We rent welding equipment to fabrication shops and need a six-axis arc welding robot arm, complete with floor stand, wire feeding and torch.
The units change site often, and operators new to them drive them into fixtures.

1. Carry 6 kg at the tool face, with its centre of mass up to 100 mm out from the face and 100 mm off its axis. Reach 1.37 m from the swivel axis to the wrist centre.
2. Return to a taught point within ±0.1 mm.
3. Swivel through at least 300° at 150°/s, and turn the torch at the wrist at 300°/s.
4. Weld with 1.2 mm steel wire at 350 A, 60 % duty. Our sites have no cooling water. Our wire comes on 15 kg spools to ISO 544, size S 300.
5. Tool face to ISO 9409-1-40-4-M6.
6. Our bays have four M16 floor anchors on a 410 mm square. Some customers have their own plinths, with four M16 bolts on a 300 mm square; the arm must fit these without our stand.
7. Run from our existing cabinets: three-phase 200 V, six motors, 2.75 kW of motors in all.
8. Weigh at most 300 kg with a full spool. The bare arm, at most 180 kg, must lift off by hoist.
9. Hold still when power fails, and keep its position count through a year in store without power.
10. Running into the end of travel at full speed may cost only small parts. A torch that strikes a fixture must stop the arm.
11. Withstand weld spatter and grinding dust.
12. A site fitter must be able to exchange the wrist end with hand tools, without rewiring the rest.
13. 1,500 a year. The builder is a robot maker with its own machine shop. Its largest machining centre takes pieces up to 800 mm long, and assembly is by hand.

---

**What 6 kg at 1.37 m asks of the joints**

I set the shoulder axis 160 mm ahead of the swivel, the upper arm at 560 mm and the forearm at 640 mm, with its line 130 mm above the elbow. Reach is 160 + 560 + √(640² + 130²) = 1,373 mm.

For the loads I estimate 20 kg for the upper arm, 27 for the elbow with its drives, 8 for the feeder, 10 for the forearm and 4 for the wrist. With the payload, the parts beyond the elbow have a moment of 14.7 kg m at their worst angle, which is about 145 N m at the elbow. The shoulder then sees 9.81 × (20 × 0.28 + 55 × 0.56 + 14.7) = 500 N m at full stretch.

**Cables up through the swivel**

A motor on the swivel axis would be simplest, but the harness would then have to wind round the base through the full travel. I put the motor 90 mm behind the axis and drive a hollow cycloidal reducer through a 26:94 spur pair. A fixed tube with a 54 mm bore carries the harness up the middle, and a loose stretch of 438 mm takes the twist of ±170°.

The price is play. Both gears are thinned by 0.12 mm, so the wrist centre can move 0.24 / 70.5 / 32.5 × 1,373 = 0.14 mm in all, and the wire's tip, 643 mm further out, 0.21 mm.

**One-sided shoulder and elbow**

A fork round the shoulder would need a second bearing and would enclose the motor. Instead the upper arm bolts to the face of the shoulder reducer, and the elbow housing brings the forearm back to the centre plane. The 55 kg beyond the elbow then hang some 60 mm from the reducer's middle, a tilt of only 32 N m, which its own bearings carry.

Motor and reducer share one axis at both joints, with a 15 mm wall between them. The joints hold by friction. Six M12 screws at 44 mm radius, each at about 55 kN, give 6 × 55 × 0.15 × 44 = 2,180 N m against a peak of 1,029. At the elbow six M10 at 34 mm, each at about 38 kN, give 1,160 against 412. A pilot centres each joint and a diamond pin clocks it.

**Wrist motors in the fork**

Motors at the elbow would spare the elbow drive 0.65 × 9.81 × (0.498 + 0.540) = 6.6 N m, but would need concentric shafts through the roll gear. I accept the load and lay both 100 W motors across the fork, with a belt outside each cheek. Only leads pass through the roll gear's 22 mm guard tube.

The bend axis has a 100:1 strain-wave gear. The twist drive goes through mitre gears, an 18:32 spur pair and a 30:1 strain-wave gear. Bending the wrist also turns the flange slightly, and the controller must take that out.

**Six drives against their loads**

Torques are at the joint, after 85 % efficiency or the reducer's own limit.

- Swivel, 750 W: 240 N m rated, 720 peak. With about 60 kg m² at full stretch it gains 12 rad/s².
- Shoulder, 1,000 W, 153:1: 412 rated, 1,029 peak, against 500 standing.
- Elbow, 600 W, 141:1: 167 rated, 412 peak, against 145.
- Roll, 200 W, 75:1: 41 rated, 98 peak, against 23.
- Bend, 100 W: 27 rated, 54 peak. The load is 6 × 9.81 × 0.33 + 4 × 9.81 × 0.08 = 23.
- Twist, 100 W: 12 rated, 16 peak, against 6 × 9.81 × 0.1 = 6.

The shoulder is short for standing at full stretch. These six already use up the cabinet's 2.75 kW, so the shoulder needs a slower motor and a reducer rated above 600 N m: at 2,000 rpm instead of 3,000, 1,000 W give 4.8 N m, or 0.85 × 4.8 × 153 = 624 at the joint. Both add weight, and the controller must still hold the peak to 1,029. With the upper arm within 48° of upright, the load stays under 412 N m at any elbow angle.

**Where the wire rides**

A spool on the floor would drag its conduit round the swivel, so it stands on a mast on the turret. The feeder sits on the elbow housing, tilted 12°. This loads the shoulder with 8 × 9.81 × 0.56 = 44 N m, but keeps the torch cable to 1.2 m.

An 80 N spring on the pressure lever puts 80 × 68 / 22 = 247 N on the wire. The feeder's frame, lever and roll carrier are phenolic laminate, which keeps the feed motor and the tray dead. The live rolls and brass power block lie behind a clear cover, but the wire on the open spool is live too. An insulating cover must enclose the spool and its wire up to the conduit, and the mast may have to grow for it. The torch is air-cooled. At 60 % duty, 350 A heats like 271 A, or 5.4 A/mm² in the 50 mm² cable.

**Stops that bend**

A hard stop would pass the blow to the castings. At swivel and shoulder I use soft S355 pins, 22 mm thick, sunk 50 mm and struck 28 mm above their seat. They yield fully at 22³ / 6 × 355 / 28 = 22.5 kN, and at up to 35 kN as the steel hardens. The shoulder's peak torque puts only 1,029 / 0.122 = 8.4 kN on them.

At full speed the stretched arm brings an estimated 225 J to the shoulder and 0.5 × 60 × 2.97² = 265 J to the swivel, still to be tested. The pin bends and is renewed. The elbow has buffered pegs, cast on the upper arm, and steel blocks on the housing. Roll, bend and twist have only the controller's limits. A collision sensor behind the torch opens a stop contact.

**Iron below, aluminium above**

At 1,500 a year sand casting suits the large hollow links. The base is cast iron and the turret ductile iron, since their weight loads no lifting axis and they hold the stop pins. From the upper arm outward the links are A356. The upper arm is 560 + 84 + 70 = 714 mm long, so both its reducer seats can be cut in one clamping.

The stand is welded S235 with a 220 × 8 mm square column. Under peak shoulder torque, with 75 kg carried 160 mm ahead of the swivel, its column bends by 1.15 × 10⁶ × 312 / (210,000 × 5.1 × 10⁷) = 3.4 × 10⁻⁵ rad, or 0.05 mm at full reach. The flex of its end plates comes on top and is still to be worked out. Its top is faced after welding. Most covers and brackets are laser-cut sheet; shafts and flanges are turned. The forearm's two side covers are one PC-ABS moulding used twice.

**Leads and storage**

The harness crosses the shoulder in conduit, runs through a tunnel in the upper arm and enters the elbow by a threaded fitting. The shoulder and elbow motors have sheathed leads. Welding cable, gas hose and feeder leads are tied behind the arm, where they can be changed alone. Two lithium cells in the base keep the encoder counts.

**Building and exchange**

Base, swivel gear and turret go onto the stand as one group. Shoulder drive, upper arm and elbow follow, then the finished forearm with its wrist, and last the covers, feeder and torch.

To exchange the wrist end, the fitter frees the torch and its cable, opens the rear cover, parts four plug pairs and the roll motor's two plugs, frees the forearm's leads from their clamp, and takes out four M6 screws. The bare arm lifts by three eye bolts, which are screwed into the turret for the purpose, with the upper arm 20° forward and the elbow at −85°. The M12 eye bears three quarters, 0.75 × 169 = 127 kg; DIN 580 allows it 240 at 45°.

**Check against the brief**

1. Reach met, 1,373 mm. Payload met at elbow and wrist; **missed** at the shoulder for standing at full stretch, 500 N m against 412 rated. Until the slower motor and larger reducer are in, such poses must be short.
2. Repeatability: **missed** at the wire's tip at full stretch, where spur play alone can take ±0.11 mm (±0.07 at the wrist centre). The spur pair needs less play, by closer teeth or a sprung pinion; then to be tested.
3. Swivel met: 340°, and 150°/s needs 2,940 rpm. Wrist speed to be confirmed with the motor's supplier, as the bend motor must reach 5,000 rpm.
4. Spool met. The torch is rated 350 A, but its maker must confirm that for 60 % duty; heating at 350 A to be tested. The spool is drawn 280 mm across, but a 300 mm one still clears the mast's screws by 5 mm.
5. Bolt circle, dowel hole, 25 mm recess and 50 mm rim met. The flange is 58 mm across, 8 mm too wide for tools that centre on the outside, so its front 6 mm are turned down to the standard's 50.
6. Both bolt patterns met: M16 on 410 mm under the stand, and on 300 mm under the arm.
7. Motor power met, 2,750 W. Encoder signals, the driver for the slower shoulder motor, and 24 V for the brakes, feed motor and gas valve, are to be confirmed with the cabinet.
8. Complete mass met by estimate, 261 kg. The bare arm comes to 161 kg, or about 169 with the feeder left on, before the heavier shoulder drive: to be weighed against the 180. Stand, reel and torch must come off before lifting.
9. Every axis has a brake; holding to be tested. The shoulder's must bear 500 / 153 = 3.3 N m at the motor, which its supplier must confirm. Storage by estimate 4.8 Ah / 0.2 mA = 24,000 h, to be tested.
10. Swivel and shoulder stops and the collision stop: to be crash tested. Missed at the elbow, whose pegs are part of the upper arm, and at the three wrist-end axes, which have no mechanical stops. The elbow needs soft pressed-in pins instead of cast pegs, in deeper seats than the arm's 10 mm wall gives there, and the other three need renewable stops, all sized for the energy at full speed; fixed ones would leave roll and twist less than one turn.
11. Spatter and dust: to be tested.
12. Exchange met, with six plugs to part. The three axes of the wrist end then lose their count and must be zeroed again.
13. Piece length met, 714 mm at most. Volume suits the chosen processes.

One further limit: the elbow folds back only to 145°, where the conduit fitting comes close to the upper arm.

The model that follows doesn't yet have the spool cover, the new shoulder motor and reducer, the closer spur pair or the new stops. Please don't release it for building before all four are in.

design.py (build123d, millimetres) builds the pieces and their assembly, and ends with product, the parts list, where each made piece names the folder of its shop programs. Its other words: bodies: what moves as one, the first standing still; joins: how the copies of a body hold; joints: a tree, each at 0 in the pose drawn; stops: copies that meet at the end of a range; couples: gears, screws, belts and cables; followers: pushed along until they touch; springs: their two ends; cables: drawn only; order: each copy with the way it comes from, and how far; show: about six seconds of the product at work; stands: false if it is held, hung or bolted down; mounted: what a wall, door or bench holds; yearly: how many are made in a year; spec: the ratings, loads, sizes and flows of such a product; drives: what moves each axis; tools: tool points with their payload; harnesses: wires and cables with their ends, holds and runs, cut to length; tolerances: datums, sizes and fits that matter, by piece. Part 1 of 6:

FILE: design.py
"""Six-axis arc welding robot, 6 kg, 1.37 m reach, on its pedestal with wire reel, feeder and torch."""

from dataclasses import dataclass, replace
from functools import cache
from math import acos, asin, atan2, copysign, cos, degrees, pi, radians, sin, tan

from build123d import *


# ---------------------------------------------------------------- Faces, holes and screw patterns
def up(z, x=0, y=0):
    return Plane((x, y, z), (1, 0, 0), (0, 0, 1))


def down(z, x=0, y=0):
    return Plane((x, y, z), (1, 0, 0), (0, 0, -1))


def near(y, x=0, z=0):
    return Plane((x, y, z), (1, 0, 0), (0, -1, 0))


def far(y, x=0, z=0):
    return Plane((x, y, z), (1, 0, 0), (0, 1, 0))


def front(x, y=0, z=0):
    return Plane((x, y, z), (0, 1, 0), (1, 0, 0))


def back(x, y=0, z=0):
    return Plane((x, y, z), (0, 1, 0), (-1, 0, 0))


def polar(r, angle):
    return r * cos(radians(angle)), r * sin(radians(angle))


def about_z(r, angle, z):
    """Looks outward from the z axis."""
    return Plane((*polar(r, angle), z), (0, 0, 1), (*polar(1, angle), 0))


def about_y(r, angle, y):
    """Looks outward from the y axis."""
    x, z = polar(1, angle)
    return Plane((r * x, y, r * z), (0, 1, 0), (x, 0, z))


def ring(count, d, first=0):
    return [polar(d / 2, first + 360 * k / count) for k in range(count)]


def grid(x, y):
    return [(i * x / 2, j * y / 2) for i in (-1, 1) for j in (-1, 1)]


PITCH = {3: 0.5, 4: 0.7, 5: 0.8, 6: 1, 8: 1.25, 10: 1.5, 12: 1.75, 16: 2}
CLEARANCE = {3: 3.4, 4: 4.5, 5: 5.5, 6: 6.6, 8: 9, 10: 11, 12: 13.5, 16: 18}
SPOT_FACE = {3: 6.5, 4: 8, 5: 10, 6: 11, 8: 15, 10: 18, 12: 20, 16: 34}
CAP_HEAD = {3: (5.5, 2.5), 4: (7, 3), 5: (8.5, 4), 6: (10, 5), 8: (13, 6), 10: (16, 8), 12: (18, 10)}  # ISO 4762: head, key
LOCK_NUT = {4: (7, 3.2, 5), 5: (8, 4.7, 6.2), 6: (10, 5.2, 7), 8: (13, 6.8, 9.2)}  # ISO 10511: flats, hexagon, height
M6_WASHER, M6_SPRING_WASHER = (6.4, 12, 1.6), (6.4, 12, 0.5)  # ISO 7089, DIN 137
M8_WASHER, M8_SPRING_WASHER = (8.4, 16, 1.6), (8.4, 16, 0.5)
HUB_WASHERS = {12: (13, 24, 2.5), 10: (10.5, 20, 2)}  # ISO 7089, 300 HV
CENTRE = ((0, 0),)


@dataclass(frozen=True)
class Bore:
    """Round holes that go into a face, with a lead-in chamfer."""
    face: Plane
    d: float
    depth: float
    lead: float = 0
    spots: tuple = CENTRE


@dataclass(frozen=True)
class Bolts:
    """Screws through a joint face of a link; the face looks toward their heads."""
    name: str
    link: Location
    face: Plane
    spots: tuple
    m: int
    grip: float
    length: float
    through: float = 0  # thickness of the second wall, where the screws go right through it
    standard: str = "ISO4762"

    def on(self, place):
        """The same screws, seen from a piece that stands at that place."""
        return replace(self, link=place, face=Plane(place.inverse() * self.link * self.face.location))

    @property
    def thread_depth(self):
        return self.through or self.length - self.grip + 2 * PITCH[self.m]

    @property
    def drill_depth(self):
        return self.through or self.thread_depth + 3 * PITCH[self.m]

    def holes(self):
        return Bore(self.face.offset(self.grip), CLEARANCE[self.m], self.grip, spots=self.spots)

    def far_holes(self):
        """In the second wall, where nuts stand behind it."""
        return Bore(self.face, CLEARANCE[self.m], self.through, spots=self.spots)

    def seats(self, depth):
        return Bore(self.face.offset(self.grip + depth), SPOT_FACE[self.m], depth, spots=self.spots)


def seat(link, face, turn=0):
    """Where a round part stands: on that face of a link, turned about its own axis."""
    return link * face.location * Rot(0, 0, turn)


def plug(name, link, face, spots=CENTRE, m=6, wall=0):
    """Button-head screws that close grease holes."""
    return Bolts(name, link, face, spots, m, 0, m + 2, wall, "ISO7380")


def grease_port(face, length):
    """An M10 thread for a plug or a nipple, and the way on from it."""
    return Bore(face, 10, 14), Bore(face, 10 - PITCH[10], length)


# ---------------------------------------------------------------- Axes and links
PEDESTAL_H = 350
SHOULDER_X, SHOULDER_Z = 160, 450
ARM_L = 560
ELBOW_RISE = 130
FORE_L = 640
WRIST_L, WRIST_OFFSET = 205, 25
POSE = {"J1": -10, "J2": -29, "J3": -6, "J4": 0, "J5": -112, "J6": 0}  # from: upper arm upright, forearm and wrist level
RANGE = {"J1": (-170, 170), "J2": (-90, 155), "J3": (-85, 145), "J4": (-270, 270), "J5": (-135, 105), "J6": (-400, 400)}
FEED_RISE, FEED_TILT = 316, 12  # the wire's line above the elbow axis

BASE = Pos(0, 0, PEDESTAL_H)
TURRET = BASE * Rot(0, 0, POSE["J1"])
ARM = TURRET * Pos(SHOULDER_X, 0, SHOULDER_Z) * Rot(0, POSE["J2"], 0)
ELBOW = ARM * Pos(0, 0, ARM_L) * Rot(0, -POSE["J3"], 0)
NOSE = ELBOW * Pos(0, 0, ELBOW_RISE)
FORE = NOSE * Rot(POSE["J4"], 0, 0)
WRIST = FORE * Pos(FORE_L, 0, 0) * Rot(0, -POSE["J5"], 0)
TOOL = WRIST * Pos(WRIST_L, 0, WRIST_OFFSET) * Rot(POSE["J6"], 0, 0)
FEED = ELBOW * Pos(0, 0, FEED_RISE) * Rot(0, -FEED_TILT, 0)

DRAFT = 1.5
LEAN = tan(radians(DRAFT))
STOCK = 3  # on cast faces that are machined
FIT = 0.04  # off a pilot's diameter
GRIP = 0.008  # of a ball bearing on its shaft
SLIP = 0.02  # of its outer ring in the housing, and of a dowel in the second piece
RUN = 0.1  # off a running diameter
FUNNEL_D = 3.6

# Each axis is mastered with a gauge pin through two reamed holes, or a key in two notches, that are in line at this angle.
MASTER = {"J1": 0, "J2": -20, "J3": -80, "J4": 0, "J5": 0, "J6": 0}
MASTER_PIN, MASTER_KEY = 6, 4

# Over-travel stops of J1 and J2: a soft steel pin, pressed deep into the casting, carries a urethane buffer. The dog strikes it well out from its seat,
# so that in a crash the pin bends and the castings stay whole
STOP_D, STOP_DEPTH, STOP_FREE, STOP_LEVER, STOP_HEAD = 22, 50, 42, 28, (30, 3)
STOP_PAD_D, STOP_VENT = 40, 6.6
BUFFER_WALL, PEG_BUFFER_L = 6, 22


# ---------------------------------------------------------------- Bought drives
@dataclass(frozen=True)
class Servo:
    """AC servo motor with a spring-applied 24 V brake and a 17-bit absolute encoder."""
    watts: int
    torque: float  # rated, N m; three times that at peak
    amps: float
    frame: float
    length: float
    flange: float
    pilot: float
    circle: float
    m: int
    shaft: float
    shaft_l: float
    grams: int
    socket_h: float = 6
    collar: float = 0  # a shoulder on the shaft, so far out from the flange

    @property
    def keyed(self):
        return self.shaft > 12

    @property
    def holes(self):
        return ring(4, self.circle, 45)

    @property
    def brake_at(self):
        return -round(0.5 * self.length)

    @property
    def encoder_at(self):
        return -round(0.72 * self.length)

    @property
    def power_socket(self):
        return self.frame / 2 + self.socket_h, 0, (self.brake_at + self.encoder_at) / 2

    @property
    def signal_socket(self):
        return self.frame / 2 + self.socket_h, 0, self.encoder_at - self.frame / 5


J1_SERVO = Servo(750, 2.4, 4.0, 80, 149, 8, 70, 90, 5, 19, 35, 3100, collar=4)
J2_SERVO = Servo(1000, 3.2, 5.6, 100, 150, 12, 95, 115, 8, 19, 55, 4500)
J3_SERVO = Servo(600, 1.9, 3.4, 80, 132, 8, 70, 90, 5, 19, 35, 2700)
J4_SERVO = Servo(200, 0.64, 1.6, 60, 116, 7, 50, 70, 4, 11, 30, 1300, 2)
WRIST_SERVO = Servo(100, 0.32, 1.1, 40, 100, 6, 30, 46, 3, 8, 23, 650, 1)
PILOT_H, SHAFT_COLLAR = 2.5, 25
KEY_W, KEY_RISE = 6, 2.5  # DIN 6885 key on the 19 mm shafts
INPUT_END = 12  # an input gear's length beyond its motor's shaft


@dataclass(frozen=True)
class Reducer:
    """A gear unit with its own output bearing. Steps are (diameter, end), from the output face toward the input."""
    ratio: float
    output: tuple
    case_from: float
    case: tuple
    hollow: float  # the bore of the output, which the input runs in
    grams: tuple  # case, output, input
    torque: tuple  # that it bears without end, and while speeding up, N m
    cranks: tuple = ()  # the crankshafts' bores, which lead grease through the output: diameter and spots
    dowel: tuple = ()  # its spot on the output face

    @property
    def flange(self):
        """Diameter, start and end of the case's widest step."""
        k = max(range(len(self.case)), key=lambda i: self.case[i][0])
        return self.case[k][0], self.case[k - 1][1] if k else self.case_from, self.case[k][1]

    @property
    def spigot(self):
        return self.case[-1]


# Ratios and torques are those of catalogue sizes. J5 and J6 are component sets, built to the robot maker's order into cases as slim as the wrist,
# with the 60 mm circular spline in the flange and the cup in the body
J1_GEAR = Reducer(32.5, ((150, 70),), 8, ((182, 30), (222, 52), (182, 66)), 74, (6100, 7300, 1200), (490, 1225), (26, ring(2, 108, 45)), polar(60, 135))  # hollow cycloidal, size 50
J2_GEAR = Reducer(153, ((132, 72),), 6, ((160, 26), (190, 46), (160, 60)), 32, (3700, 5320, 280), (412, 1029), (30, ring(2, 84, 90)), polar(50, 62))  # cycloidal, size 40
J3_GEAR = Reducer(141, ((102, 62),), 6, ((123, 22), (145, 38), (124, 50)), 30, (2000, 2550, 150), (167, 412), (20, ring(2, 66, 90)), polar(39, 62))  # cycloidal, size 20
J4_GEAR = Reducer(50, ((110, 26),), 8, ((85, 41), (68, 46)), 36, (480, 1000, 150), (55, 98))  # hollow strain wave unit, size 25, with crossed rollers on an 85 mm circle
J5_GEAR = Reducer(100, ((36, 22),), 3, ((56, 25), (72, 31), (30, 33)), 16, (300, 140, 30), (39, 54))  # strain wave, size 17
J6_GEAR = Reducer(30, ((40, 30),), 2, ((51, 34), (66, 40), (46, 49)), 16, (250, 230, 25), (12, 16))  # strain wave, size 17
# Its pilot centres each large reducer's output, and a diamond pin only clocks it: the pin is pressed in with its two lands across the radius
OUTPUT_DOWEL = (8, 20)
DIAMOND_GRIP, DIAMOND_PLAY = 0.02, 0.01  # the p6 shank is so much over the size, the g6 head so much under it
DIAMOND_L, DIAMOND_LAND, DIAMOND_ANGLE = 10.5, 1.6, 60  # length of the flats, width of a land, angle between its two flats
CORD, SQUEEZE, SEAL_GROOVE = 2, 0.4, 2.7  # O-rings
BEARINGS = {"688": (8, 16, 5), "6900": (10, 22, 6), "6805": (25, 37, 7), "6814": (70, 90, 10), "6200": (10, 30, 9)}  # all with rubber seals


@dataclass(frozen=True)
class Pulley:
    """Flanged, with a slit clamp hub; its track begins at z = 0."""
    name: str
    teeth: int
    bore: float
    grams: int

    @property
    def r(self):
        return round(self.teeth * BELT_PITCH / pi / 2 - PITCH_LINE, 2)

    def screw(self, place=Pos()):
        return Bolts(f"{self.name} screw", place, far(HUB_SLIT / 2, self.bore / 2 + 3, PULLEY_END - PULLEY_HUB / 2), CENTRE, 3, 3, 10, 7.5)


BELT_PITCH, PITCH_LINE, BELT_W, BELT_T = 3, 0.38, 9, 1.2  # HTD 3M
PULLEY_FLANGE, PULLEY_W, PULLEY_HUB, HUB_WALL, HUB_SLIT, GROOVE_R, GROOVE_DEPTH = 1, 10, 6, 7, 1, 1, 1.25
PULLEY_END = PULLEY_W + PULLEY_FLANGE + PULLEY_HUB
WRIST_PULLEY = Pulley("Wrist pulley", 30, 8, 22)
ROLL_MOTOR_PULLEY = Pulley("Roll motor pulley", 40, 11, 38)
ROLL_PULLEY = Pulley("Roll pulley", 60, 36, 62)


def output_dowel_hole(face, gear, play=0):
    return Bore(face, OUTPUT_DOWEL[0] + play, OUTPUT_DOWEL[1] / 2 + 0.5, spots=[gear.dowel])


# ---------------------------------------------------------------- Pedestal
FLOOR_PLATE, FLOOR_PLATE_T, ANCHOR_PITCH, ANCHOR_L = 480, 20, 410, 50
COLUMN, COLUMN_WALL, COLUMN_R = 220, 8, 16
TOP_PLATE_T, TOP_PLATE_BLANK, UNFACED = 18, 20, 170  # faced after welding, round a middle that lies under the base's hollow
FOOT_DOWEL, FOOT_DOWEL_SPOTS = (12, 24), ((110, 150), (-110, -150))
COLUMN_L = PEDESTAL_H - FLOOR_PLATE_T - TOP_PLATE_T
GUSSET_W, GUSSET_H, GUSSET_T = 55, 120, 10
VENT_D = 120

# ---------------------------------------------------------------- Base
FOOT, FOOT_T, FOOT_PITCH = 350, 22, 300
DRUM_R, DRUM_H, BASE_WALL = 149, 176, 10
BOX_X, BOX_W, BOX_H, BOX_NOSE = -314, 190, 132, 40  # the connector box: rear end, width, height, height at the rear
BOX_RUN = BOX_H - BOX_NOSE
DECK_UNDER, DECK_TOP = 64, 84
J1_Z = 80  # the reducer's output face
TUBE_D, TUBE_BORE, TUBE_FROM, TUBE_TOP = 60, 54, DECK_UNDER - 3, 188
TUBE_BUSH = (48, TUBE_BORE + 0.8, 8, TUBE_D - 1, 2)  # at both ends, against chafing
SLOPE = Plane((BOX_X + BOX_RUN / 2, 0, BOX_NOSE + BOX_RUN / 2), (1, 0, 1), (-1, 0, 1))
WINDOW_L, WINDOW_W, WINDOW_R = 92, 130, 10
PANEL_L, PANEL_W, PANEL_T = 124, 168, 4
SOCKET_Y = {"power": 42, "signal": -42}
SOCKET_CUT, SOCKET_HOLES, SOCKET_H, LOCK_AT = (65, 35), (83, 32), 28, 26  # heavy-duty connector, size 10 B
HOOD_H = {"power": 64, "signal": 42}
BOARD_L, BOARD_W, BOARD_T, BOARD_HOLES, STANDOFF_L = 84, 45, 1.6, (76, 34), 10
BATTERY_X, BATTERY_Z, BATTERY_WINDOW, BATTERY_COVER = -184, 74, (94, 50, 6), (114, 74, 7)  # the board comes out with a cover on the box's far side
BATTERY_COVER_T = 3
CELLS, CELL_PEGS = ((-2, 12.5), (-2, -5)), ((-23.2, 6), (23.2, -6))  # two AA cell holders
STOP_R, STOP_Z, STOP_BOSS = 180, BOX_H - 2, (84, 68, 62)  # the swivel's stop pin, in a boss that hangs between the box's roof and the drum
SKIRT_R, SKIRT_Z = 129.5, 160  # where the drum's holes meet the turret

J1_SEAT = seat(BASE, up(J1_Z))
J1_CASE_SEAT = seat(TURRET, up(J1_Z))
PANEL_SEAT = seat(BASE, SLOPE)
BATTERY_FACE = Plane((BATTERY_X, BOX_W / 2 - (BATTERY_Z + STOCK) * LEAN, BATTERY_Z), (1, 0, 0), (0, *polar(1, DRAFT)))
BATTERY_SEAT = seat(BASE, BATTERY_FACE)
BOARD_SEAT = seat(BATTERY_SEAT, down(BATTERY_COVER_T - STANDOFF_L))
FOOT_HOLES = Bore(up(FOOT_T - 1), CLEARANCE[16], FOOT_T - 1, spots=grid(FOOT_PITCH, FOOT_PITCH))
FOOT_SEATS = Bore(up(FOOT_T), SPOT_FACE[16], 1, spots=FOOT_HOLES.spots)
DECK_FACE = Bore(up(DECK_TOP + STOCK), 232, STOCK)
DECK_PILOT = Bore(up(DECK_TOP), J1_GEAR.output[0][0], DECK_TOP - J1_Z, 1)
DECK_BACK = Bore(down(DECK_UNDER - STOCK), 230, STOCK)
TUBE_SEAT = Bore(up(J1_Z), TUBE_D, J1_Z - DECK_UNDER, 0.5)
DECK_DRAINS = Bore(up(DECK_TOP + STOCK), 6.6, DECK_TOP - DECK_UNDER + 2 * STOCK, spots=ring(6, 246, 30))
STOP_PAD = Bore(up(BOX_H, -STOP_R), STOP_PAD_D, BOX_H - STOP_Z)
STOP_SEAT = Bore(up(STOP_Z, -STOP_R), STOP_D, STOP_DEPTH, 0.5)
STOP_AIR = Bore(STOP_SEAT.face.offset(-STOP_DEPTH), STOP_VENT, STOP_BOSS[2] - STOP_PAD.depth - STOP_DEPTH)
PLATE_DOWELS = Bore(up(TOP_PLATE_T), FOOT_DOWEL[0], FOOT_DOWEL[1] / 2 + 0.5, spots=FOOT_DOWEL_SPOTS)
FOOT_DOWELS = Bore(down(0), FOOT_DOWEL[0] + SLIP, FOOT_DOWEL[1] / 2 + 2, spots=[(x, -y) for x, y in FOOT_DOWEL_SPOTS])
J1_DOWEL = output_dowel_hole(up(J1_Z), J1_GEAR)
# The swivel's grease goes in through the deck and a crankshaft's bore, and out through the turret's skirt and a hole in the drum
J1_INLET_Z, J1_OUTLET_ANGLE, J1_PIN_ANGLE = (DECK_UNDER + J1_Z) / 2, 135, 105
J1_INLET = grease_port(about_z(DRUM_R - 1, 45, J1_INLET_Z), 95)
J1_RISER = Bore(up(J1_Z), 10, J1_Z - J1_INLET_Z + 4.5, spots=J1_GEAR.cranks[1][:1])
J1_OUTLET_HOLE = Bore(about_z(DRUM_R - SKIRT_Z * LEAN + 1, J1_OUTLET_ANGLE, SKIRT_Z), 16, BASE_WALL + 3)
BASE_PIN = Bore(about_z(DRUM_R - SKIRT_Z * LEAN + 1, J1_PIN_ANGLE + MASTER["J1"], SKIRT_Z), MASTER_PIN, BASE_WALL + 3)
J1_OUTPUT = Bolts("J1 output screw", BASE, down(J1_Z), ring(8, 120, 22.5), 10, J1_Z - DECK_UNDER, 30)
PANEL_SCREWS = Bolts("Panel screw", BASE, SLOPE, grid(108, 152), 5, PANEL_T, 12, 10)
SOCKET_SCREWS = Bolts("Socket screw", PANEL_SEAT, up(PANEL_T), [(x, y + v) for y in SOCKET_Y.values() for x, v in grid(*SOCKET_HOLES)], 4, 5, 10, PANEL_T)
LOCK_SCREWS = Bolts("Plug lock screw", PANEL_SEAT, up(PANEL_T + SOCKET_H), [(0, y + v) for y in SOCKET_Y.values() for v in (-LOCK_AT, LOCK_AT)], 4, 6, 14)
BATTERY_SCREWS = Bolts("Battery cover screw", BASE, BATTERY_FACE, grid(70, 63), 5, BATTERY_COVER_T, 12, BASE_WALL)
BOX_SCREW = Bolts("Box screw", BASE, up(BOX_H - 2, -153, -74), CENTRE, 8, 0, 10, BASE_WALL - 2)  # in a spare thread for the user's leads
BOX_PAD = Bore(BOX_SCREW.face.offset(2), 20, 2)
BOARD_SCREWS = Bolts("Board screw", BOARD_SEAT, up(0), grid(*BOARD_HOLES), 3, BOARD_T, 6)
EARTH_SCREW = Bolts("Earth screw", BASE, up(FOOT_T - 2, -158, -117), CENTRE, 6, M6_WASHER[2] + M6_SPRING_WASHER[2], 10)
MOTOR_EARTH = Bolts("Motor earth screw", BASE, up(BASE_WALL - 3, -262), CENTRE, 6, EARTH_SCREW.grip, EARTH_SCREW.length, BASE_WALL - 3)  # on the connector box's floor
EARTH_PADS = [Bore(b.face.offset(3), 16, 3) for b in (EARTH_SCREW, MOTOR_EARTH)]
BASE_CLIP = Bolts("Base clip screw", BASE, down(BASE_WALL - 2, -186), CENTRE, 5, BASE_WALL - 5, 16, standard="ISO7380")  # on the connector box's floor
BOX_SIDE = Plane((0, -BOX_W / 2, -STOCK), (1, 0, 0), (0, -cos(radians(DRAFT)), sin(radians(DRAFT))))
PLATE_T = 0.8
RATING_PLATE, NUMBER_PLATE = (-203, 50, 118, 44), (-182, 101, 74, 40)  # x, height, length, width

# ---------------------------------------------------------------- Turret
RIM_R, RIM_FROM, RIM_TO = 152, 183, 240
TURRET_FACE = J1_Z + J1_GEAR.flange[2]
TURRET_WALL = 10
REAR_X, REAR_FRONT, REAR_W, REAR_TOP = -205, -52, 264, 252
GEAR_ROOM_TOP, TURRET_FLOOR, WHEEL_BEARING_Z = 169, 184, 167
SWIVEL_MODULE, PINION_TEETH, WHEEL_TEETH = 1.5, 26, 94
J1_MOTOR_X = -SWIVEL_MODULE * (PINION_TEETH + WHEEL_TEETH) / 2
GEAR_GAP = 2  # pinion and centre gear run so far above the reducer's fixed output
PINION_W, PINION_HUB, PINION_Z = 16, 34, J1_Z + J1_GEAR.output[0][1] + GEAR_GAP
PINION_L = TURRET_FLOOR - J1_SERVO.collar - PINION_Z
NECK_ROWS = ((236, -32, 142, -86, 86, 52), (285, -14, 170, -70, 70, 38), (345, 24, 194, -43, 47, 22), (400, 52, 212, -39, 44, 18), (460, 78, 226, -39, 44, 18))  # z, x0, x1, y0, y1, corner
BARREL_R, BARREL_END, J2_CUP_R = 98, 50, 80
J2_Y = -90  # the reducer's output face
J2_FACE = J2_Y + J2_GEAR.flange[2]
MOTOR_WALL = 15  # between each coaxial motor and its reducer
PORT_X, PORT_Y, PORT_Z, PORT_BOSS = 92, -92, 278, 52
FITTING_M, FITTING_PITCH, FITTING_BORE, CONDUIT_D = 32, 1.5, 25, 31
SLIM_BORE, SLIM_D = 17, 23  # the conduit is a size thinner at the elbow, to bend through its whole travel
HATCH_X, HATCH_L, HATCH_W = -108, 124, 92  # the opening under the motor hood
DECK_EDGE = -37
DOG_R, DOG, DOG_ROOT, DOG_LEAD = 122, (44, 44), 6, 20  # the upper arm's stop lug, the radius at its root, and how many degrees it stays from a stop pin
J2_STOP_ANGLES = [90 - limit + lead for limit, lead in zip(RANGE["J2"], (DOG_LEAD, -DOG_LEAD))]
J2_STOPS, J2_STOP_Y = [polar(DOG_R, angle) for angle in J2_STOP_ANGLES], J2_FACE + 3
STOP_WEB, STOP_WEB_END = 52, J2_STOP_Y + STOP_DEPTH + 9  # solid iron round each pin's seat
DOG_Y, SWIVEL_DOG_Z = J2_STOP_Y - STOP_LEVER, STOP_Z + STOP_LEVER
SWIVEL_DOG, SWIVEL_DOG_T = ((166, 290), (140, 244), (144, 184), (152, 179), (158, SWIVEL_DOG_Z), (194, SWIVEL_DOG_Z), (194, 185), (184, 230), (182, 325)), 26
SWIVEL_ROOT, SWIVEL_ROOT_T = ((116, 179), (190, 179), (190, 192), (150, 236), (132, 236)), 72  # spreads the dog's blow into the rim and the floor
J2_PIN_R, J2_PIN_ANGLE = 105, 86  # the mastering lug on the barrel
SERVICE_X, SERVICE_Y, SERVICE_Z, SERVICE_WINDOW, SERVICE_RIM = 72, 81, 292, (90, 56), 12  # a hand's way to the harness in the neck
SERVICE_COVER = [size + 2 * SERVICE_RIM for size in SERVICE_WINDOW]
NECK_BOSS_X, NECK_BOSS_Y, NECK_BOSS_Z = 146, -78, 262  # a spare M8 thread for the user's leads
POST_X, POST_D, POST_H = -10, 32, 32
POST_BOSS, EYE_BOSS_R = 40, 75  # the lifting threads' bosses, under the deck and inside the motor's cup
SIDE_X, SIDE_Z, SIDE_L, SIDE_H, SIDE_T = -137, 218, 124, 50, 3

J2_CASE_SEAT = seat(TURRET, far(J2_Y, SHOULDER_X, SHOULDER_Z))
J1_MOTOR_SEAT = seat(TURRET, down(TURRET_FLOOR, J1_MOTOR_X), 180)
J2_MOTOR_SEAT = seat(TURRET, near(0, SHOULDER_X, SHOULDER_Z), -90)
PINION_SEAT = seat(TURRET, up(PINION_Z, J1_MOTOR_X), 180)
SIDE_SEAT = seat(TURRET, near(1 - REAR_W / 2, SIDE_X, SIDE_Z))
SERVICE_SEAT = seat(TURRET, far(SERVICE_Y, SERVICE_X, SERVICE_Z))
TURRET_UNDER = Bore(down(TURRET_FACE - 7), 240, 7)
J1_SPIGOT = Bore(down(TURRET_FACE), J1_GEAR.spigot[0], 15, 1)
GEAR_ROOM = Bore(down(TURRET_FACE + 15), 156, GEAR_ROOM_TOP - TURRET_FACE - 15)
WHEEL_BEARING = Bore(down(GEAR_ROOM_TOP), BEARINGS["6814"][1] + SLIP, WHEEL_BEARING_Z + BEARINGS["6814"][2] - GEAR_ROOM_TOP, 0.5)
WHEEL_RELIEF = Bore(WHEEL_BEARING.face, 83, WHEEL_BEARING.depth + 0.5)
J1_SEAL = Bore(WHEEL_BEARING.face.offset(-WHEEL_RELIEF.depth), 72, 7, 0.5)
TUBE_HOLE = Bore(J1_SEAL.face, 66, 12)
J1_MOTOR_PAD = (J1_SERVO.frame + 10, J1_SERVO.frame + 10, 10)
J1_MOTOR_PILOT = Bore(up(TURRET_FLOOR, J1_MOTOR_X), J1_SERVO.pilot, 6, 0.5)
PINION_ROOM = Bore(up(TURRET_FLOOR - 6, J1_MOTOR_X), 46, J1_SERVO.shaft_l - 6 + 1)
J2_FLANGE_FACE = Bore(near(J2_FACE - STOCK, SHOULDER_X, SHOULDER_Z), 2 * BARREL_R + 2, STOCK)
J2_SPIGOT = Bore(near(J2_FACE, SHOULDER_X, SHOULDER_Z), J2_GEAR.spigot[0], 15, 1)
J2_MOTOR_FACE = Bore(far(STOCK, SHOULDER_X, SHOULDER_Z), 146, STOCK)
J2_MOTOR_PILOT = Bore(far(0, SHOULDER_X, SHOULDER_Z), J2_SERVO.pilot, MOTOR_WALL, 0.5)
J2_STOP_PADS = Bore(near(J2_STOP_Y - 18, SHOULDER_X, SHOULDER_Z), STOP_PAD_D, 18, spots=J2_STOPS)
J2_STOP_SEATS = Bore(near(J2_STOP_Y, SHOULDER_X, SHOULDER_Z), STOP_D, STOP_DEPTH, 0.5, J2_STOPS)
J2_STOP_AIR = Bore(J2_STOP_SEATS.face.offset(-STOP_DEPTH), STOP_VENT, STOP_WEB_END - J2_STOP_Y - STOP_DEPTH, spots=J2_STOPS)
J1_OUTLET = grease_port(about_z(SKIRT_R, J1_OUTLET_ANGLE, SKIRT_Z), SKIRT_R - GEAR_ROOM.d / 2 + 1)
SKIRT_PIN = Bore(about_z(SKIRT_R, J1_PIN_ANGLE, SKIRT_Z), MASTER_PIN, 12)
BARREL_PIN = Bore(near(J2_FACE - STOCK, SHOULDER_X, SHOULDER_Z), MASTER_PIN, 12, spots=[polar(J2_PIN_R, J2_PIN_ANGLE)])
NECK_BOSS_PAD = Bore(near(NECK_BOSS_Y - 2, NECK_BOSS_X, NECK_BOSS_Z), 26, 2)
PORT_FACE = Bore(near(PORT_Y - 2, PORT_X, PORT_Z), PORT_BOSS + 4, 2)
PORT_THREAD = Bore(near(PORT_Y, PORT_X, PORT_Z), FITTING_M, 16)
PORT_WAY = Bore(near(PORT_Y, PORT_X, PORT_Z), FITTING_M - FITTING_PITCH, 50)
SIDE_FACE = (SIDE_L + 8, 90, 8)
SIDE_HOLE = Bore(near(1 - REAR_W / 2, SIDE_X - 15, SIDE_Z), 30, TURRET_WALL)
# The arm is lifted by three DIN 580 eyes, without pedestal, reel and torch, at J1 0, J2 +20 and J3 -85 degrees. Its centre of gravity then lies between them,
# 200 mm under the barrel's M12 eye, which bears three quarters of the weight; two M10 eyes on the deck keep it level. Only the near one's post shows
POST_SPOTS = ((0, -112), (0, 112))
POST_PAD = Bore(up(254, POST_X), POST_D + 2, 10, spots=POST_SPOTS)
DECK_EYES = Bolts("Deck eye", TURRET, POST_PAD.face.offset(-POST_PAD.depth), POST_SPOTS, 10, 0, 17)
BARREL_EYE = Bolts("Barrel eye", TURRET, up(SHOULDER_Z + BARREL_R - STOCK, SHOULDER_X, 23), CENTRE, 12, 0, 20.5, BARREL_R - STOCK - EYE_BOSS_R)
EYE_PAD = Bore(BARREL_EYE.face.offset(STOCK), 32, STOCK)
LEAD_PAD = Bore(up(254, 50, 112), 30, 10)  # for the shoulder motor's leads
LEAD_HOLE = Bore(LEAD_PAD.face.offset(-LEAD_PAD.depth), 22, 14)
LEAD_BUSH = (LEAD_HOLE.d + 0.8, 10, 28, 3)  # shank, its length, collar, its height
LEADS = {"motor": (8, -4.5), "encoder": (5.5, 5.5)}  # the sheathed leads of the shoulder and elbow motors: diameter, and place across their bush
FLOOR_DRAINS = Bore(up(TURRET_FLOOR + 10, -161), 6.6, 14, spots=[(0, y) for y in (-33, -11, 11, 33)])
J1_CASE = Bolts("J1 case screw", TURRET, down(TURRET_FACE), ring(8, 204, 22.5), 10, J1_GEAR.flange[2] - J1_GEAR.flange[1], 35)
J1_MOTOR = Bolts("J1 motor screw", TURRET, up(TURRET_FLOOR, J1_MOTOR_X), J1_SERVO.holes, 5, J1_SERVO.flange, 14)
J2_CASE = Bolts("J2 case screw", TURRET, near(J2_FACE, SHOULDER_X, SHOULDER_Z), ring(12, 175, 15), 8, J2_GEAR.flange[2] - J2_GEAR.flange[1], 35)
J2_MOTOR = Bolts("J2 motor screw", TURRET, far(0, SHOULDER_X, SHOULDER_Z), J2_SERVO.holes, 8, J2_SERVO.flange, 25, MOTOR_WALL)
J2_INPUT = Bolts("J2 input screw", J2_MOTOR_SEAT, up(J2_SERVO.shaft_l), CENTRE, 6, INPUT_END, 25)
POST_SCREW = replace(DECK_EYES, name="Post screw", spots=POST_SPOTS[:1], grip=POST_H - 10, length=35)
NECK_SCREW = Bolts("Neck boss screw", TURRET, NECK_BOSS_PAD.face.offset(-NECK_BOSS_PAD.depth), CENTRE, 8, 0, 12)
SERVICE_SCREWS = Bolts("Service cover screw", SERVICE_SEAT, up(0), grid(*[size - SERVICE_RIM - 1 for size in SERVICE_COVER]), 5, SIDE_T, 10)
HOOD_SCREWS = Bolts("Hood screw", TURRET, up(REAR_TOP), [(x, y) for x in (-186, -140) for y in (-62, 62)], 6, 15, 25, 14)
MAST_SCREWS = Bolts("Mast screw", TURRET, up(REAR_TOP), [(x, 117) for x in (-186, -108, -74)], 8, 6, 16, 14)
SIDE_SCREWS = Bolts("Side plate screw", TURRET, near(1 - REAR_W / 2, SIDE_X, SIDE_Z), grid(SIDE_L - 16, SIDE_H - 20), 5, SIDE_T, 10, TURRET_WALL)
TURRET_CLIP = Bolts("Turret clip screw", SERVICE_SEAT, up(0, -30, 12), CENTRE, 5, SIDE_T, 12)
J2_GREASE_PAD = Bore(up(SHOULDER_Z + BARREL_R - 2, SHOULDER_X - 30, -22), 14, 6)
J2_GREASE = plug("J2 grease plug", TURRET, J2_GREASE_PAD.face.offset(-J2_GREASE_PAD.depth), wall=32)

# ---------------------------------------------------------------- Motor hood, reel and wire guide
HOOD_FOOT_X, HOOD_FOOT_W, HOOD_FOOT_T = -200, 156, 16
HOOD_X, HOOD_W, HOOD_TOP, HOOD_KNEE, HOOD_RIDGE, HOOD_WALL = -176, 104, 132, 76, -118, 5
RIB_T, RIB_H, RIB_FROM = 8, 104, -122
MAST_Y, MAST_T, MAST_TOP, MAST_REACH = 94, 6, 640, 188  # the feeder's shield passes on the mast's near side
MAST_OUTLINE = ((-200, 0), (-60, 0), (-60, 300), (-20, 360), (42, 360), (42, 388), (-120, 388), (-120, 280), (-176, 170), (-200, 30))
MAST_FOOT = 130
REEL_X, REEL_Z, REEL_D, REEL_W, REEL_BORE = -146, 418, 280, 103, 52  # 15 kg spool of 1.2 mm wire
HUB_D, DRIVE_PIN, DRIVE_PIN_R = 50, 9, 44.5  # ISO 544 spools up to S 300
DISC_D, DISC_T, LINING_T, HUB_FLANGE, HUB_NUT_H = 100, 3, 2, 5, 16  # the reel's brake
SPINDLE_D, SPINDLE_END, HUB_WEB, BRAKE_STUD_L = 36, 84, (85, 90), 55
BRAKE_SPRING = (1.6, 16, 5, 28, 20)  # wire, outside, coils, free, fitted: 35 N, for a drag of 0.6 N m; through the conduit the rolls then pull some 25 N of the 75 that they grip
REEL_AT = DISC_T + LINING_T + HUB_FLANGE
HUB_END = REEL_AT + REEL_W + HUB_NUT_H + 2
GUIDE_X, GUIDE_Y, GUIDE_D, GUIDE_H = 8, 155, 42, 86
CONDUIT_THREAD, BEND_GUARD_L, WIRE_CONDUIT_D = (12, 12), 90, 12  # the wire conduit's end fittings
GUARD_T, GUARD_W = 4, 50
EYELET = (6, 11.9, 7, 16, 2)  # keeps the live wire off the guard
GUARD_PATH = ((-95, 632), (-50, 632), (-50, 580), (68, 580), (68, 484))

HOOD_SEAT = seat(TURRET, up(REAR_TOP))
MAST_SEAT = seat(TURRET, up(REAR_TOP))
SPINDLE_SEAT = seat(TURRET, far(MAST_Y + MAST_T, REEL_X, REEL_Z))
GUIDE_SEAT = seat(TURRET, up(MAST_TOP, GUIDE_X, GUIDE_Y))
GUARD_SEAT = TURRET * Pos(0, GUIDE_Y, 0)
EYELET_HOLE = Bore(up(GUARD_PATH[2][1] + GUARD_T / 2, GUIDE_X), 12, GUARD_T)
EYELET_SEAT = seat(GUARD_SEAT, EYELET_HOLE.face)
SPINDLE_SCREWS = Bolts("Spindle screw", SPINDLE_SEAT, down(DISC_T), ring(3, 22, 90), 6, MAST_T + DISC_T, 25)
BRAKE_STUD = Bolts("Brake stud", SPINDLE_SEAT, up(SPINDLE_END), CENTRE, 8, 0, 12)
GUARD_SCREWS = Bolts("Guard screw", TURRET, up(MAST_TOP - MAST_T, -82, GUIDE_Y), [(0, -13), (0, 13)], 4, MAST_T, 10, GUARD_T)

# ---------------------------------------------------------------- Upper arm
ARM_INNER, ARM_PARTING, ARM_OUTER, ARM_WALL = -90, -98, -178, 8
HUB_R = {"inner": (84, 70), "outer": (70, 60)}
ARM_ROWS = {"inner": ((110, -102, 47), (200, -108, 30), (300, -107, 29), (400, -99, 41), (480, -88, 59)),  # z, rear, front
            "outer": ((110, -78, 7), (200, -81, -26), (300, -79, -28), (400, -72, -11), (480, -66, 25))}
HUB_TANGENTS = (30, 190, -24, 168)  # where the flanks leave the hubs: shoulder front and rear, elbow front and rear
J3_Y = -80
HUB_FACE = (-122, -112)
LOWER_SCOOP = ((-68, 134), (-24, 150), (110, 5), (110, -110), (-90, -110), (-90, -66), (-55, -46), (-68, 10))
UPPER_SCOOP = ((-57, 446), (-6, 424), (100, 572), (100, 660), (-90, 660), (-90, 588), (-56, 578), (-61, 530))
LIPS = (((16, 179), (42, 165), (76, 147), (111, 122)), ((4, 179), (26, 167), (65, 147), (99, 112)))  # along each scoop's front wall, and its height there
RAMPS = ((-66, 136), (600, 442))  # each rear rib climbs from the first z to the second
TUNNEL_FROM, TUNNEL_TO = 92, 482
DOG_PAD = (-32, 165, 205)  # behind the stop lug the hub's full thickness runs on into the tunnel: its rear edge, its end, and the foot of its ramp
HUB_NOTCH = (10, 12)  # in the shoulder hub's rim: radius, depth
PEG_R, PEG_D, PEG_Y = 97, 32, -66  # the elbow's two stop pegs
BLOCK, BLOCK_ANGLES, BLOCK_LEAD = (44, 20, 18), (44, 88), 28  # its stop blocks, whose middles stay so many degrees from the pegs
BLOCK_BOSS, BLOCK_BOSS_DROP = (46, 40, 16), 8  # for the second block's threads: length, height, depth from its seat; it runs down into the housing's floor
PEG_ANGLES = [angle + limit + lead for angle, limit, lead in zip(BLOCK_ANGLES, RANGE["J3"], (-BLOCK_LEAD, BLOCK_LEAD))]
PEGS = [(x, ARM_L + z) for x, z in (polar(PEG_R, angle) for angle in PEG_ANGLES)]
TUNNEL_CLIPS = ((-45, 235), (-42, 345))
CONDUIT_Y = -140
LOOM_Z, LOOM_X, LOOM_Y = (190, 420), -136, -160
TIE_SLOT = (4, 10)

J2_SEAT = seat(ARM, far(J2_Y))
J3_SEAT = seat(ARM, far(J3_Y, 0, ARM_L))
HUB_PADS = (Bore(far(J2_Y + 4 + STOCK), 2 * HUB_R["inner"][0] - 4, STOCK), Bore(far(J3_Y + 4 + STOCK, 0, ARM_L), 2 * HUB_R["inner"][1] - 4, STOCK))
HUB_PILOTS = (Bore(far(J2_Y + 4), J2_GEAR.output[0][0], 4, 1), Bore(far(J3_Y + 4, 0, ARM_L), J3_GEAR.output[0][0], 4, 1))
J2_OUTPUT = Bolts("J2 output screw", ARM, near(J2_Y), [polar(44, side + a) for side in (0, 180) for a in (-40, 0, 40)], 12, 20, 35)
J3_OUTPUT = Bolts("J3 output screw", ARM, near(J3_Y, 0, ARM_L), [polar(34, side + a) for side in (0, 180) for a in (-38, 0, 38)], 10, 22, 35)
HUB_SEATS = [Bore(b.face.offset(b.face.origin.Y - floor), HUB_WASHERS[b.m][1] + 1, b.face.origin.Y - floor - b.grip + HUB_WASHERS[b.m][2], spots=b.spots)
             for b, floor in zip((J2_OUTPUT, J3_OUTPUT), HUB_FACE)]
HUB_DOWELS = (output_dowel_hole(far(J2_Y), J2_GEAR), output_dowel_hole(far(J3_Y, 0, ARM_L), J3_GEAR))
ARM_PINS = (Bore(near(-116), MASTER_PIN, ARM_INNER + 116, spots=[polar(J2_PIN_R, J2_PIN_ANGLE + MASTER["J2"])]), Bore(near(-134), MASTER_PIN, PEG_Y + 134, spots=PEGS[:1]))
ARM_NOTCHES = [Bore(pin.face.offset(30), 10, 30, spots=pin.spots) for pin in ARM_PINS]
TUNNEL_DRAINS = Bore(far(ARM_INNER), 6.6, ARM_INNER - ARM_PARTING + 2, spots=((-45, -110), (-45, -470)))  # they also take the machining fixture's screws
SHOULDER_PLUGS = plug("Shoulder plug", ARM, near(HUB_FACE[0]), [(0, 52), (0, -52)], wall=J2_Y - HUB_FACE[0])
ELBOW_PLUGS = plug("Elbow plug", ARM, near(HUB_FACE[1], 0, ARM_L), [(0, 40), (0, -40)], wall=J3_Y - HUB_FACE[1])
LOW_HUB_SCREW = Bolts("Shoulder hub screw", ARM, near(HUB_FACE[0], 0, 82), CENTRE, 8, 0, 12)  # these two stand in spare threads for the user's leads
TOP_HUB_SCREW = Bolts("Elbow hub screw", ARM, near(HUB_FACE[1], 0, ARM_L - 68), CENTRE, 8, 0, 10)
TUNNEL_SCREWS = Bolts("Tunnel clip screw", ARM, far(ARM_PARTING - 2), [(x, -z) for x, z in TUNNEL_CLIPS], 5, 9, 16)
LOOM_SCREWS = Bolts("Loom bracket screw", ARM, far(ARM_INNER), [(-70, -z + v) for z in LOOM_Z for v in (-9, 9)], 5, 3, 12, 10)

# ---------------------------------------------------------------- Elbow housing and its nose
CASE_REAR, CASE_FRONT, CASE_NEAR, CASE_FAR, CASE_HALF, CASE_R, CASE_WALL = -50, 110, -62, 108, 63, 14, 8
ROOM_R = 27
ELBOW_R, ELBOW_END, J3_CUP_R = 79, 46, 61
WEB_OUTLINE = ((-34, 80), (-60, 28), (0, -40), (76, -14), (107, 56), (107, 80))
THROAT_R = 90  # the web's hollow blend from the drum up to the nose
J3_FACE = J3_Y + J3_GEAR.flange[2]
INLET_X, INLET_Z, INLET_Y = 42, 140, CASE_NEAR + 1
NOSE_END, NOSE_R, NOSE_BORE = 161, 60, 112
J4_X = 165
J4_FACE = J4_X - J4_GEAR.flange[2]
ROLL_CENTRES, ROLL_BELT_X, HAT_DEPTH, HAT_T, HAT_HALF, HAT_W, HAT_FOOT = 61, 92, 32, 2, 33, 62, (52, 38)
CORNERS = [(y, z) for y in (CASE_NEAR + 12, CASE_FAR - 12) for z in (13 - CASE_HALF, CASE_HALF - 13)]
COVER_T = 2

J3_CASE_SEAT = seat(ELBOW, far(J3_Y))
J3_MOTOR_SEAT = seat(ELBOW, near(0), 180)
J4_CASE_SEAT = seat(NOSE, back(J4_X))
J4_SEAT = seat(FORE, back(J4_X))
J4_MOTOR_SEAT = seat(NOSE, front(CASE_FRONT - HAT_DEPTH, ROLL_CENTRES), 180)
HAT_SEAT = seat(NOSE, front(CASE_FRONT - HAT_DEPTH, ROLL_CENTRES))
REAR_COVER_SEAT = seat(NOSE, back(CASE_REAR))
BLOCK_SEATS = [seat(ELBOW, near(CASE_NEAR + 1, *polar(PEG_R, angle)), angle + 90) for angle in BLOCK_ANGLES]
J3_FLANGE_FACE = Bore(near(J3_FACE - STOCK), 2 * ELBOW_R, STOCK)
J3_SPIGOT = Bore(near(J3_FACE), J3_GEAR.spigot[0], 13, 1)
J3_MOTOR_FACE = Bore(far(STOCK), 114, STOCK)
J3_MOTOR_PILOT = Bore(far(0), J3_SERVO.pilot, MOTOR_WALL, 0.5)
INLET_FACE = Bore(near(INLET_Y - 2, INLET_X, INLET_Z), PORT_BOSS + 4, 2)
INLET_THREAD = Bore(near(INLET_Y, INLET_X, INLET_Z), FITTING_M, 12)
BLOCK_PADS = Bore(near(CASE_NEAR - 1), 52, 2, spots=[polar(PEG_R, angle) for angle in BLOCK_ANGLES])
EAR_ANGLE = PEG_ANGLES[0] - MASTER["J3"]
EAR_PIN = Bore(near(CASE_NEAR), MASTER_PIN, 12, spots=[polar(PEG_R, EAR_ANGLE)])
J3_INLET = grease_port(about_y(ELBOW_R, 210, -22), 26)  # the grease leaves by the plugs in the upper arm
SENSOR_PAD = Bore(near(CASE_NEAR - 1, 88, 164), 22, 2)
SENSOR_THREAD = Bore(near(CASE_NEAR + 1, 88, 164), 16, 13)
DROP_HOLE = Bore(back(CASE_REAR - COVER_T, 64, -42), 22, COVER_T)  # open to the cover's lower edge, for the elbow motor's leads
NOSE_ROOM = Bore(front(NOSE_END), NOSE_BORE, NOSE_END - J4_FACE, 0.5)
NOSE_NOTCH = (front(NOSE_END), NOSE_BORE / 2 - MASTER_KEY, 3)
NOSE_PILOT = Bore(front(J4_FACE), J4_GEAR.spigot[0], J4_FACE - CASE_FRONT, 0.5)
DOWELS = [(CASE_NEAR + 24, CASE_HALF - 5), (CASE_FAR - 24, 5 - CASE_HALF)]
J3_CASE = Bolts("J3 case screw", ELBOW, near(J3_FACE), ring(12, 135, 15), 6, J3_GEAR.flange[2] - J3_GEAR.flange[1], 30)
J3_MOTOR = Bolts("J3 motor screw", ELBOW, far(0), J3_SERVO.holes, 5, J3_SERVO.flange, 20, MOTOR_WALL)
J3_INPUT = replace(J2_INPUT, name="J3 input screw", link=J3_MOTOR_SEAT, face=up(J3_SERVO.shaft_l))
NOSE_SCREWS = Bolts("Nose screw", NOSE, front(CASE_FRONT), CORNERS, 6, 16, 30)
REAR_SCREWS = Bolts("Rear cover screw", NOSE, back(CASE_REAR), CORNERS, 5, COVER_T, 12)
J4_CASE = Bolts("J4 case screw", NOSE, back(J4_FACE), ring(8, 77, 22.5), 4, J4_FACE - CASE_FRONT, 20)

HAT_SCREWS = Bolts("J4 bracket screw", NOSE, back(CASE_FRONT, ROLL_CENTRES), [(y, z) for y in (-9, 9) for z in (-45, 45)], 4, HAT_T, 10)
J4_MOTOR = Bolts("J4 motor screw", J4_MOTOR_SEAT, down(0), J4_SERVO.holes, 4, J4_SERVO.flange, 16, HAT_T)
LOW_BLOCK = Bolts("Lower block screw", BLOCK_SEATS[0], up(0), [(-11, 0), (11, 0)], 8, BLOCK[2] - 8, 20)
HIGH_BLOCK = replace(LOW_BLOCK, name="Upper block screw", link=BLOCK_SEATS[1], length=25, through=BLOCK_BOSS[2])
CASE_SCREW = Bolts("Elbow side screw", ELBOW, near(CASE_NEAR + 1, -40, 108), CENTRE, 5, 0, 6, CASE_WALL - 1, "ISO7380")  # in a spare thread for the user's leads
CASE_PAD = Bore(CASE_SCREW.face.offset(2), 14, 2)
ELBOW_CLIP = Bolts("Elbow clip screw", NOSE, up(CASE_HALF - CASE_WALL, -12), CENTRE, 5, CASE_WALL - 5, 10)

# ---------------------------------------------------------------- Forearm
TUBE_PROFILE = ((J4_X - STOCK, 56.5), (177, 56), (202, 47), (245, 41), (310, 40), (375, 41), (430, 45))  # x, radius
COLLAR = (432, 446, 48)
NECK_R, TUBE_INSIDE = 45, 33
FORK_FROM, FORK_HALF, FORK_CORNER = 470, 50, 32
CHEEK, GAP = 47, 38
CROSS_WALL = ((553, 52), (557, 40), (569, 22), (570, 0), (569, -30), (563, -52))
MOTOR_ROOM = ((477, -24), (492, -42), (556, -42), (563, -26), (563, 21), (549, 42), (492, 42), (477, 24))
MOTOR_WINDOW = (476, 563, 23)
J5_MOTOR_X, J6_MOTOR_X = FORE_L - 142.5, FORE_L - 100.5  # belts of 125 and 97 teeth
MOTOR_PLATE, MOTOR_PLATE_T, EAR_W, EAR_AT = 41, 3, 17, 31
BELT_Y = 57
COVER_H, COVER_ROUND, COVER_WALL = 31, 24, 2.5
LID_X, LID_L, LID_W, LID_Z = 406, 48, 44, 50
ROOF_X, ROOF_L, ROOF_WINDOW = 524, 56, (44, 2 * GAP, 5)  # the flush lid over the wrist motors' plugs
J5_Y = CHEEK - J5_GEAR.flange[1]

J5_CASE_SEAT = seat(FORE, far(J5_Y, FORE_L))
J5_SEAT = seat(WRIST, far(J5_Y))
J5_MOTOR_SEAT = seat(FORE, far(CHEEK, J5_MOTOR_X), -90)
J6_MOTOR_SEAT = seat(FORE, near(-CHEEK, J6_MOTOR_X), 90)
CAP_SEAT = seat(FORE, near(-CHEEK, FORE_L))
LID_SEAT = seat(FORE, up(LID_Z, LID_X))
ROOF_SEAT = seat(FORE, up(FORK_HALF - COVER_T, ROOF_X))
ROOT_PILOT = Bore(back(J4_X), 70, 8, 0.5)
CHEEK_BORES = [Bore(side(way * CHEEK, FORE_L), J5_GEAR.case[0][0], CHEEK - GAP, 0.5) for side, way in ((near, -1), (far, 1))]
LID_WINDOW = (26, 26, 6)
ROOT_NOTCH = (back(J4_X), 54, 3)
J5_PIN_R, J5_PIN_ANGLE = 40, 25  # under the side cover
CHEEK_PIN = Bore(near(-CHEEK, FORE_L), MASTER_KEY, CHEEK - GAP, spots=[polar(J5_PIN_R, J5_PIN_ANGLE + MASTER["J5"])])
COVER_SPOTS = [(483, 35), (483, -35), (597, 42), (597, -42), (683, 0)]
WELL_R, WELL_FLARE, WELL_WAYS = 4.5, 18, (135, -135, 90, -90, 0)  # each screw stands in a scallop that opens toward the rim
J4_OUTPUT = Bolts("J4 output screw", FORE, back(J4_X), ring(12, 102, 15), 4, J4_GEAR.output[0][1], 35)
GUARD_TUBE_SCREWS = Bolts("Guard tube screw", J4_SEAT, down(-3), ring(3, 48), 3, 3, 8)
J5_CASE = Bolts("J5 case screw", FORE, far(CHEEK, FORE_L), ring(8, 64, 22.5), 3, 6, 12, CHEEK - GAP)
CAP_SCREWS = replace(J5_CASE, name="Bearing cap screw", face=near(-CHEEK, FORE_L))
J5_PLATE = Bolts("J5 plate screw", FORE, far(CHEEK, J5_MOTOR_X), [(0, -EAR_AT), (0, EAR_AT)], 4, MOTOR_PLATE_T, 10, CHEEK - GAP)
J6_PLATE = replace(J5_PLATE, name="J6 plate screw", face=near(-CHEEK, J6_MOTOR_X))
J5_MOTOR = Bolts("J5 motor screw", J5_MOTOR_SEAT, down(0), WRIST_SERVO.holes, 3, WRIST_SERVO.flange, 10, MOTOR_PLATE_T)
J6_MOTOR = replace(J5_MOTOR, name="J6 motor screw", link=J6_MOTOR_SEAT)
NEAR_COVER = Bolts("Near cover screw", FORE, near(-CHEEK), COVER_SPOTS, 4, 3, 12)
FAR_COVER = replace(NEAR_COVER, name="Far cover screw", face=far(CHEEK))
LID_SCREWS = Bolts("Lid screw", FORE, up(LID_Z, LID_X), grid(LID_L - 11, LID_W - 11), 3, COVER_T, 8, standard="ISO7380")
ROOF_SCREWS = Bolts("Motor lid screw", ROOF_SEAT, up(0), grid(34, CHEEK + GAP), 3, COVER_T, 8, standard="ISO7380")
FORE_CLIP = Bolts("Forearm clip screw", FORE, up(LID_Z, LID_X), CENTRE, 5, COVER_T, 10)

# ---------------------------------------------------------------- Wrist: x runs from the bend axis to the flange
WRIST_HALF, WRIST_HUB_R, WRIST_R, BAND_R, BAND_FROM, WRIST_FACE = 36, 42, 41, 43, 120, 144
WRIST_SHOULDER = 62
CONE_R, CONE_END, CONE_FLANGE = (35.5, 31), 193, 6
J6_X = WRIST_FACE + J6_GEAR.flange[2]
LAY_TEETH, TWIST_TEETH, LAY_GEAR_AT, TWIST_GEAR_AT = 18, 32, (36, 46), (37, 45)  # module 1
MITRE_TEETH, MITRE_BACK, MITRE_HUB, MITRE_BORE, MITRE_FACE = 20, 20, 16, 6, 4.5  # module 1
LAY_BEARINGS, TWIST_BEARING, CROSS_BEARINGS, TRUNNION_BEARING = (21, 27), 31, (22, 42), 40
TRUNNION_AT, TRUNNION_T, TRUNNION_RING_AT, CROSS_SEAL = 30, 5, 25, (8, 14, 4)
CROSS_SEAL_AT, BEARING_FLOAT = 32, 0.5
FLANGE_D, FLANGE_T, SEAL_TRACK, OUTPUT_PILOT = 58, 11, 32, 10
FLANGE_RIM = (50, 6)  # diameter and height of the rim at the face, which tools may centre on
CAP_D, CAP_T = 28, 4
SIGHT_PANEL, SIGHT_PANEL_H = (62, 79, 19), 1.5  # the raised flat round the sight cap: its point, its shoulders, half its width

J6_CASE_SEAT = seat(WRIST, back(J6_X, 0, WRIST_OFFSET))
J6_SEAT = seat(TOOL, back(J6_X - WRIST_L))
CONE_SEAT = seat(WRIST, front(WRIST_FACE, 0, WRIST_OFFSET))
FLANGE_SEAT = seat(TOOL, front(0))
LAY_SEAT = seat(WRIST, front(0), 90)
TWIST_SEAT = seat(WRIST, front(0, 0, WRIST_OFFSET), 180 / TWIST_TEETH - 90)
TRUNNION_SEAT = seat(WRIST, near(0))
CROSS_SEAT = seat(WRIST, near(0), 180 / MITRE_TEETH)
J5_RECESS = Bore(far(WRIST_HALF), J5_GEAR.case[0][0] + 3, WRIST_HALF - J5_Y - 2)
J5_PILOT = Bore(far(J5_Y + 2), J5_GEAR.output[0][0], 2, 0.5)
TRUNNION_RECESS = Bore(near(-WRIST_HALF), 57, WRIST_HALF - TRUNNION_AT)
MITRE_ROOM = Bore(near(-TRUNNION_AT), 38, TRUNNION_AT + J5_Y - 6, 0.5)
LAY_CAP = Bore(back(-WRIST_HUB_R - 1), CAP_D, CAP_T + 4)
LAY_WAY = Bore(back(CAP_T + 3 - WRIST_HUB_R), BEARINGS["6900"][1] + 1, WRIST_HUB_R - CAP_T - 3 + LAY_BEARINGS[0] - 1, 0.5)
LAY_BORE = Bore(back(LAY_BEARINGS[0] - 1), BEARINGS["6900"][1] + SLIP, LAY_BEARINGS[1] + BEARINGS["6900"][2] - LAY_BEARINGS[0] + 1, 0.3)
LAY_ROOM = Bore(back(LAY_BEARINGS[1]), 20.5, LAY_GEAR_AT[1] + 2 - LAY_BEARINGS[1])
TWIST_ROOM = Bore(front(WRIST_FACE, 0, WRIST_OFFSET), J6_GEAR.spigot[0], WRIST_FACE - TWIST_GEAR_AT[0] + 1, 0.5)
TWIST_BORE = Bore(TWIST_ROOM.face.offset(-TWIST_ROOM.depth), BEARINGS["688"][1] + SLIP, BEARINGS["688"][2] + BEARING_FLOAT, 0.3)
TWIST_RELIEF = Bore(front(TWIST_BEARING, 0, WRIST_OFFSET), 12, 1)
SIGHT_CAP = Bore(near(-WRIST_HALF, 86, WRIST_OFFSET), CAP_D, CAP_T, 0.5)
SIGHT_HOLE = Bore(near(-WRIST_HALF, 86, WRIST_OFFSET), 22, 20)
WRIST_PIN = Bore(near(SIGHT_PANEL_H - WRIST_HALF), MASTER_KEY, 6, spots=[polar(J5_PIN_R, J5_PIN_ANGLE)])
GREASE_WAYS = Bore(front(TWIST_GEAR_AT[0] - 1, 0, 13), 5, 27, spots=((-13, 0), (13, 0)))  # from the mitre gears' room to the spur gears', past the sealed bearings
WRIST_INLET = Bore(about_y(WRIST_HUB_R, 116, 0), 6, WRIST_HUB_R - MITRE_ROOM.d / 2 + 1)  # for the grease nipple; the plug on the barrel is the outlet, and is taken out for greasing
J5_OUTPUT = Bolts("J5 output screw", WRIST, near(J5_Y), ring(8, 26), 4, 6, 12)
TRUNNION_SCREWS = Bolts("Trunnion screw", WRIST, near(-TRUNNION_AT), ring(4, 47, 45), 3, TRUNNION_T, 12)
J6_CASE = Bolts("J6 case screw", WRIST, front(WRIST_FACE, 0, WRIST_OFFSET), ring(6, 58), 3, 6, 12)
CONE_SCREWS = Bolts("Cone screw", WRIST, J6_CASE.face, [polar(39, side + a) for side in (90, 270) for a in (-48, 0, 48)], 3, CONE_FLANGE, 12)
J6_OUTPUT = Bolts("J6 output screw", TOOL, front(J6_X - WRIST_L), ring(6, 17), 4, 10, 16)
WRIST_PLUG = Bolts("Wrist grease plug", WRIST, near(-WRIST_HALF, 118, WRIST_OFFSET + 6), CENTRE, 6, 0, 8, 16, "ISO4026")

# ---------------------------------------------------------------- Collision sensor, holder and torch: x runs on from the flange
ADAPTER_D, ADAPTER_T, SENSOR_END, HOLDER_X = 80, 12, 46, 72
FLANGE_RECESS = 25  # ISO 9409-1-40-4-M6
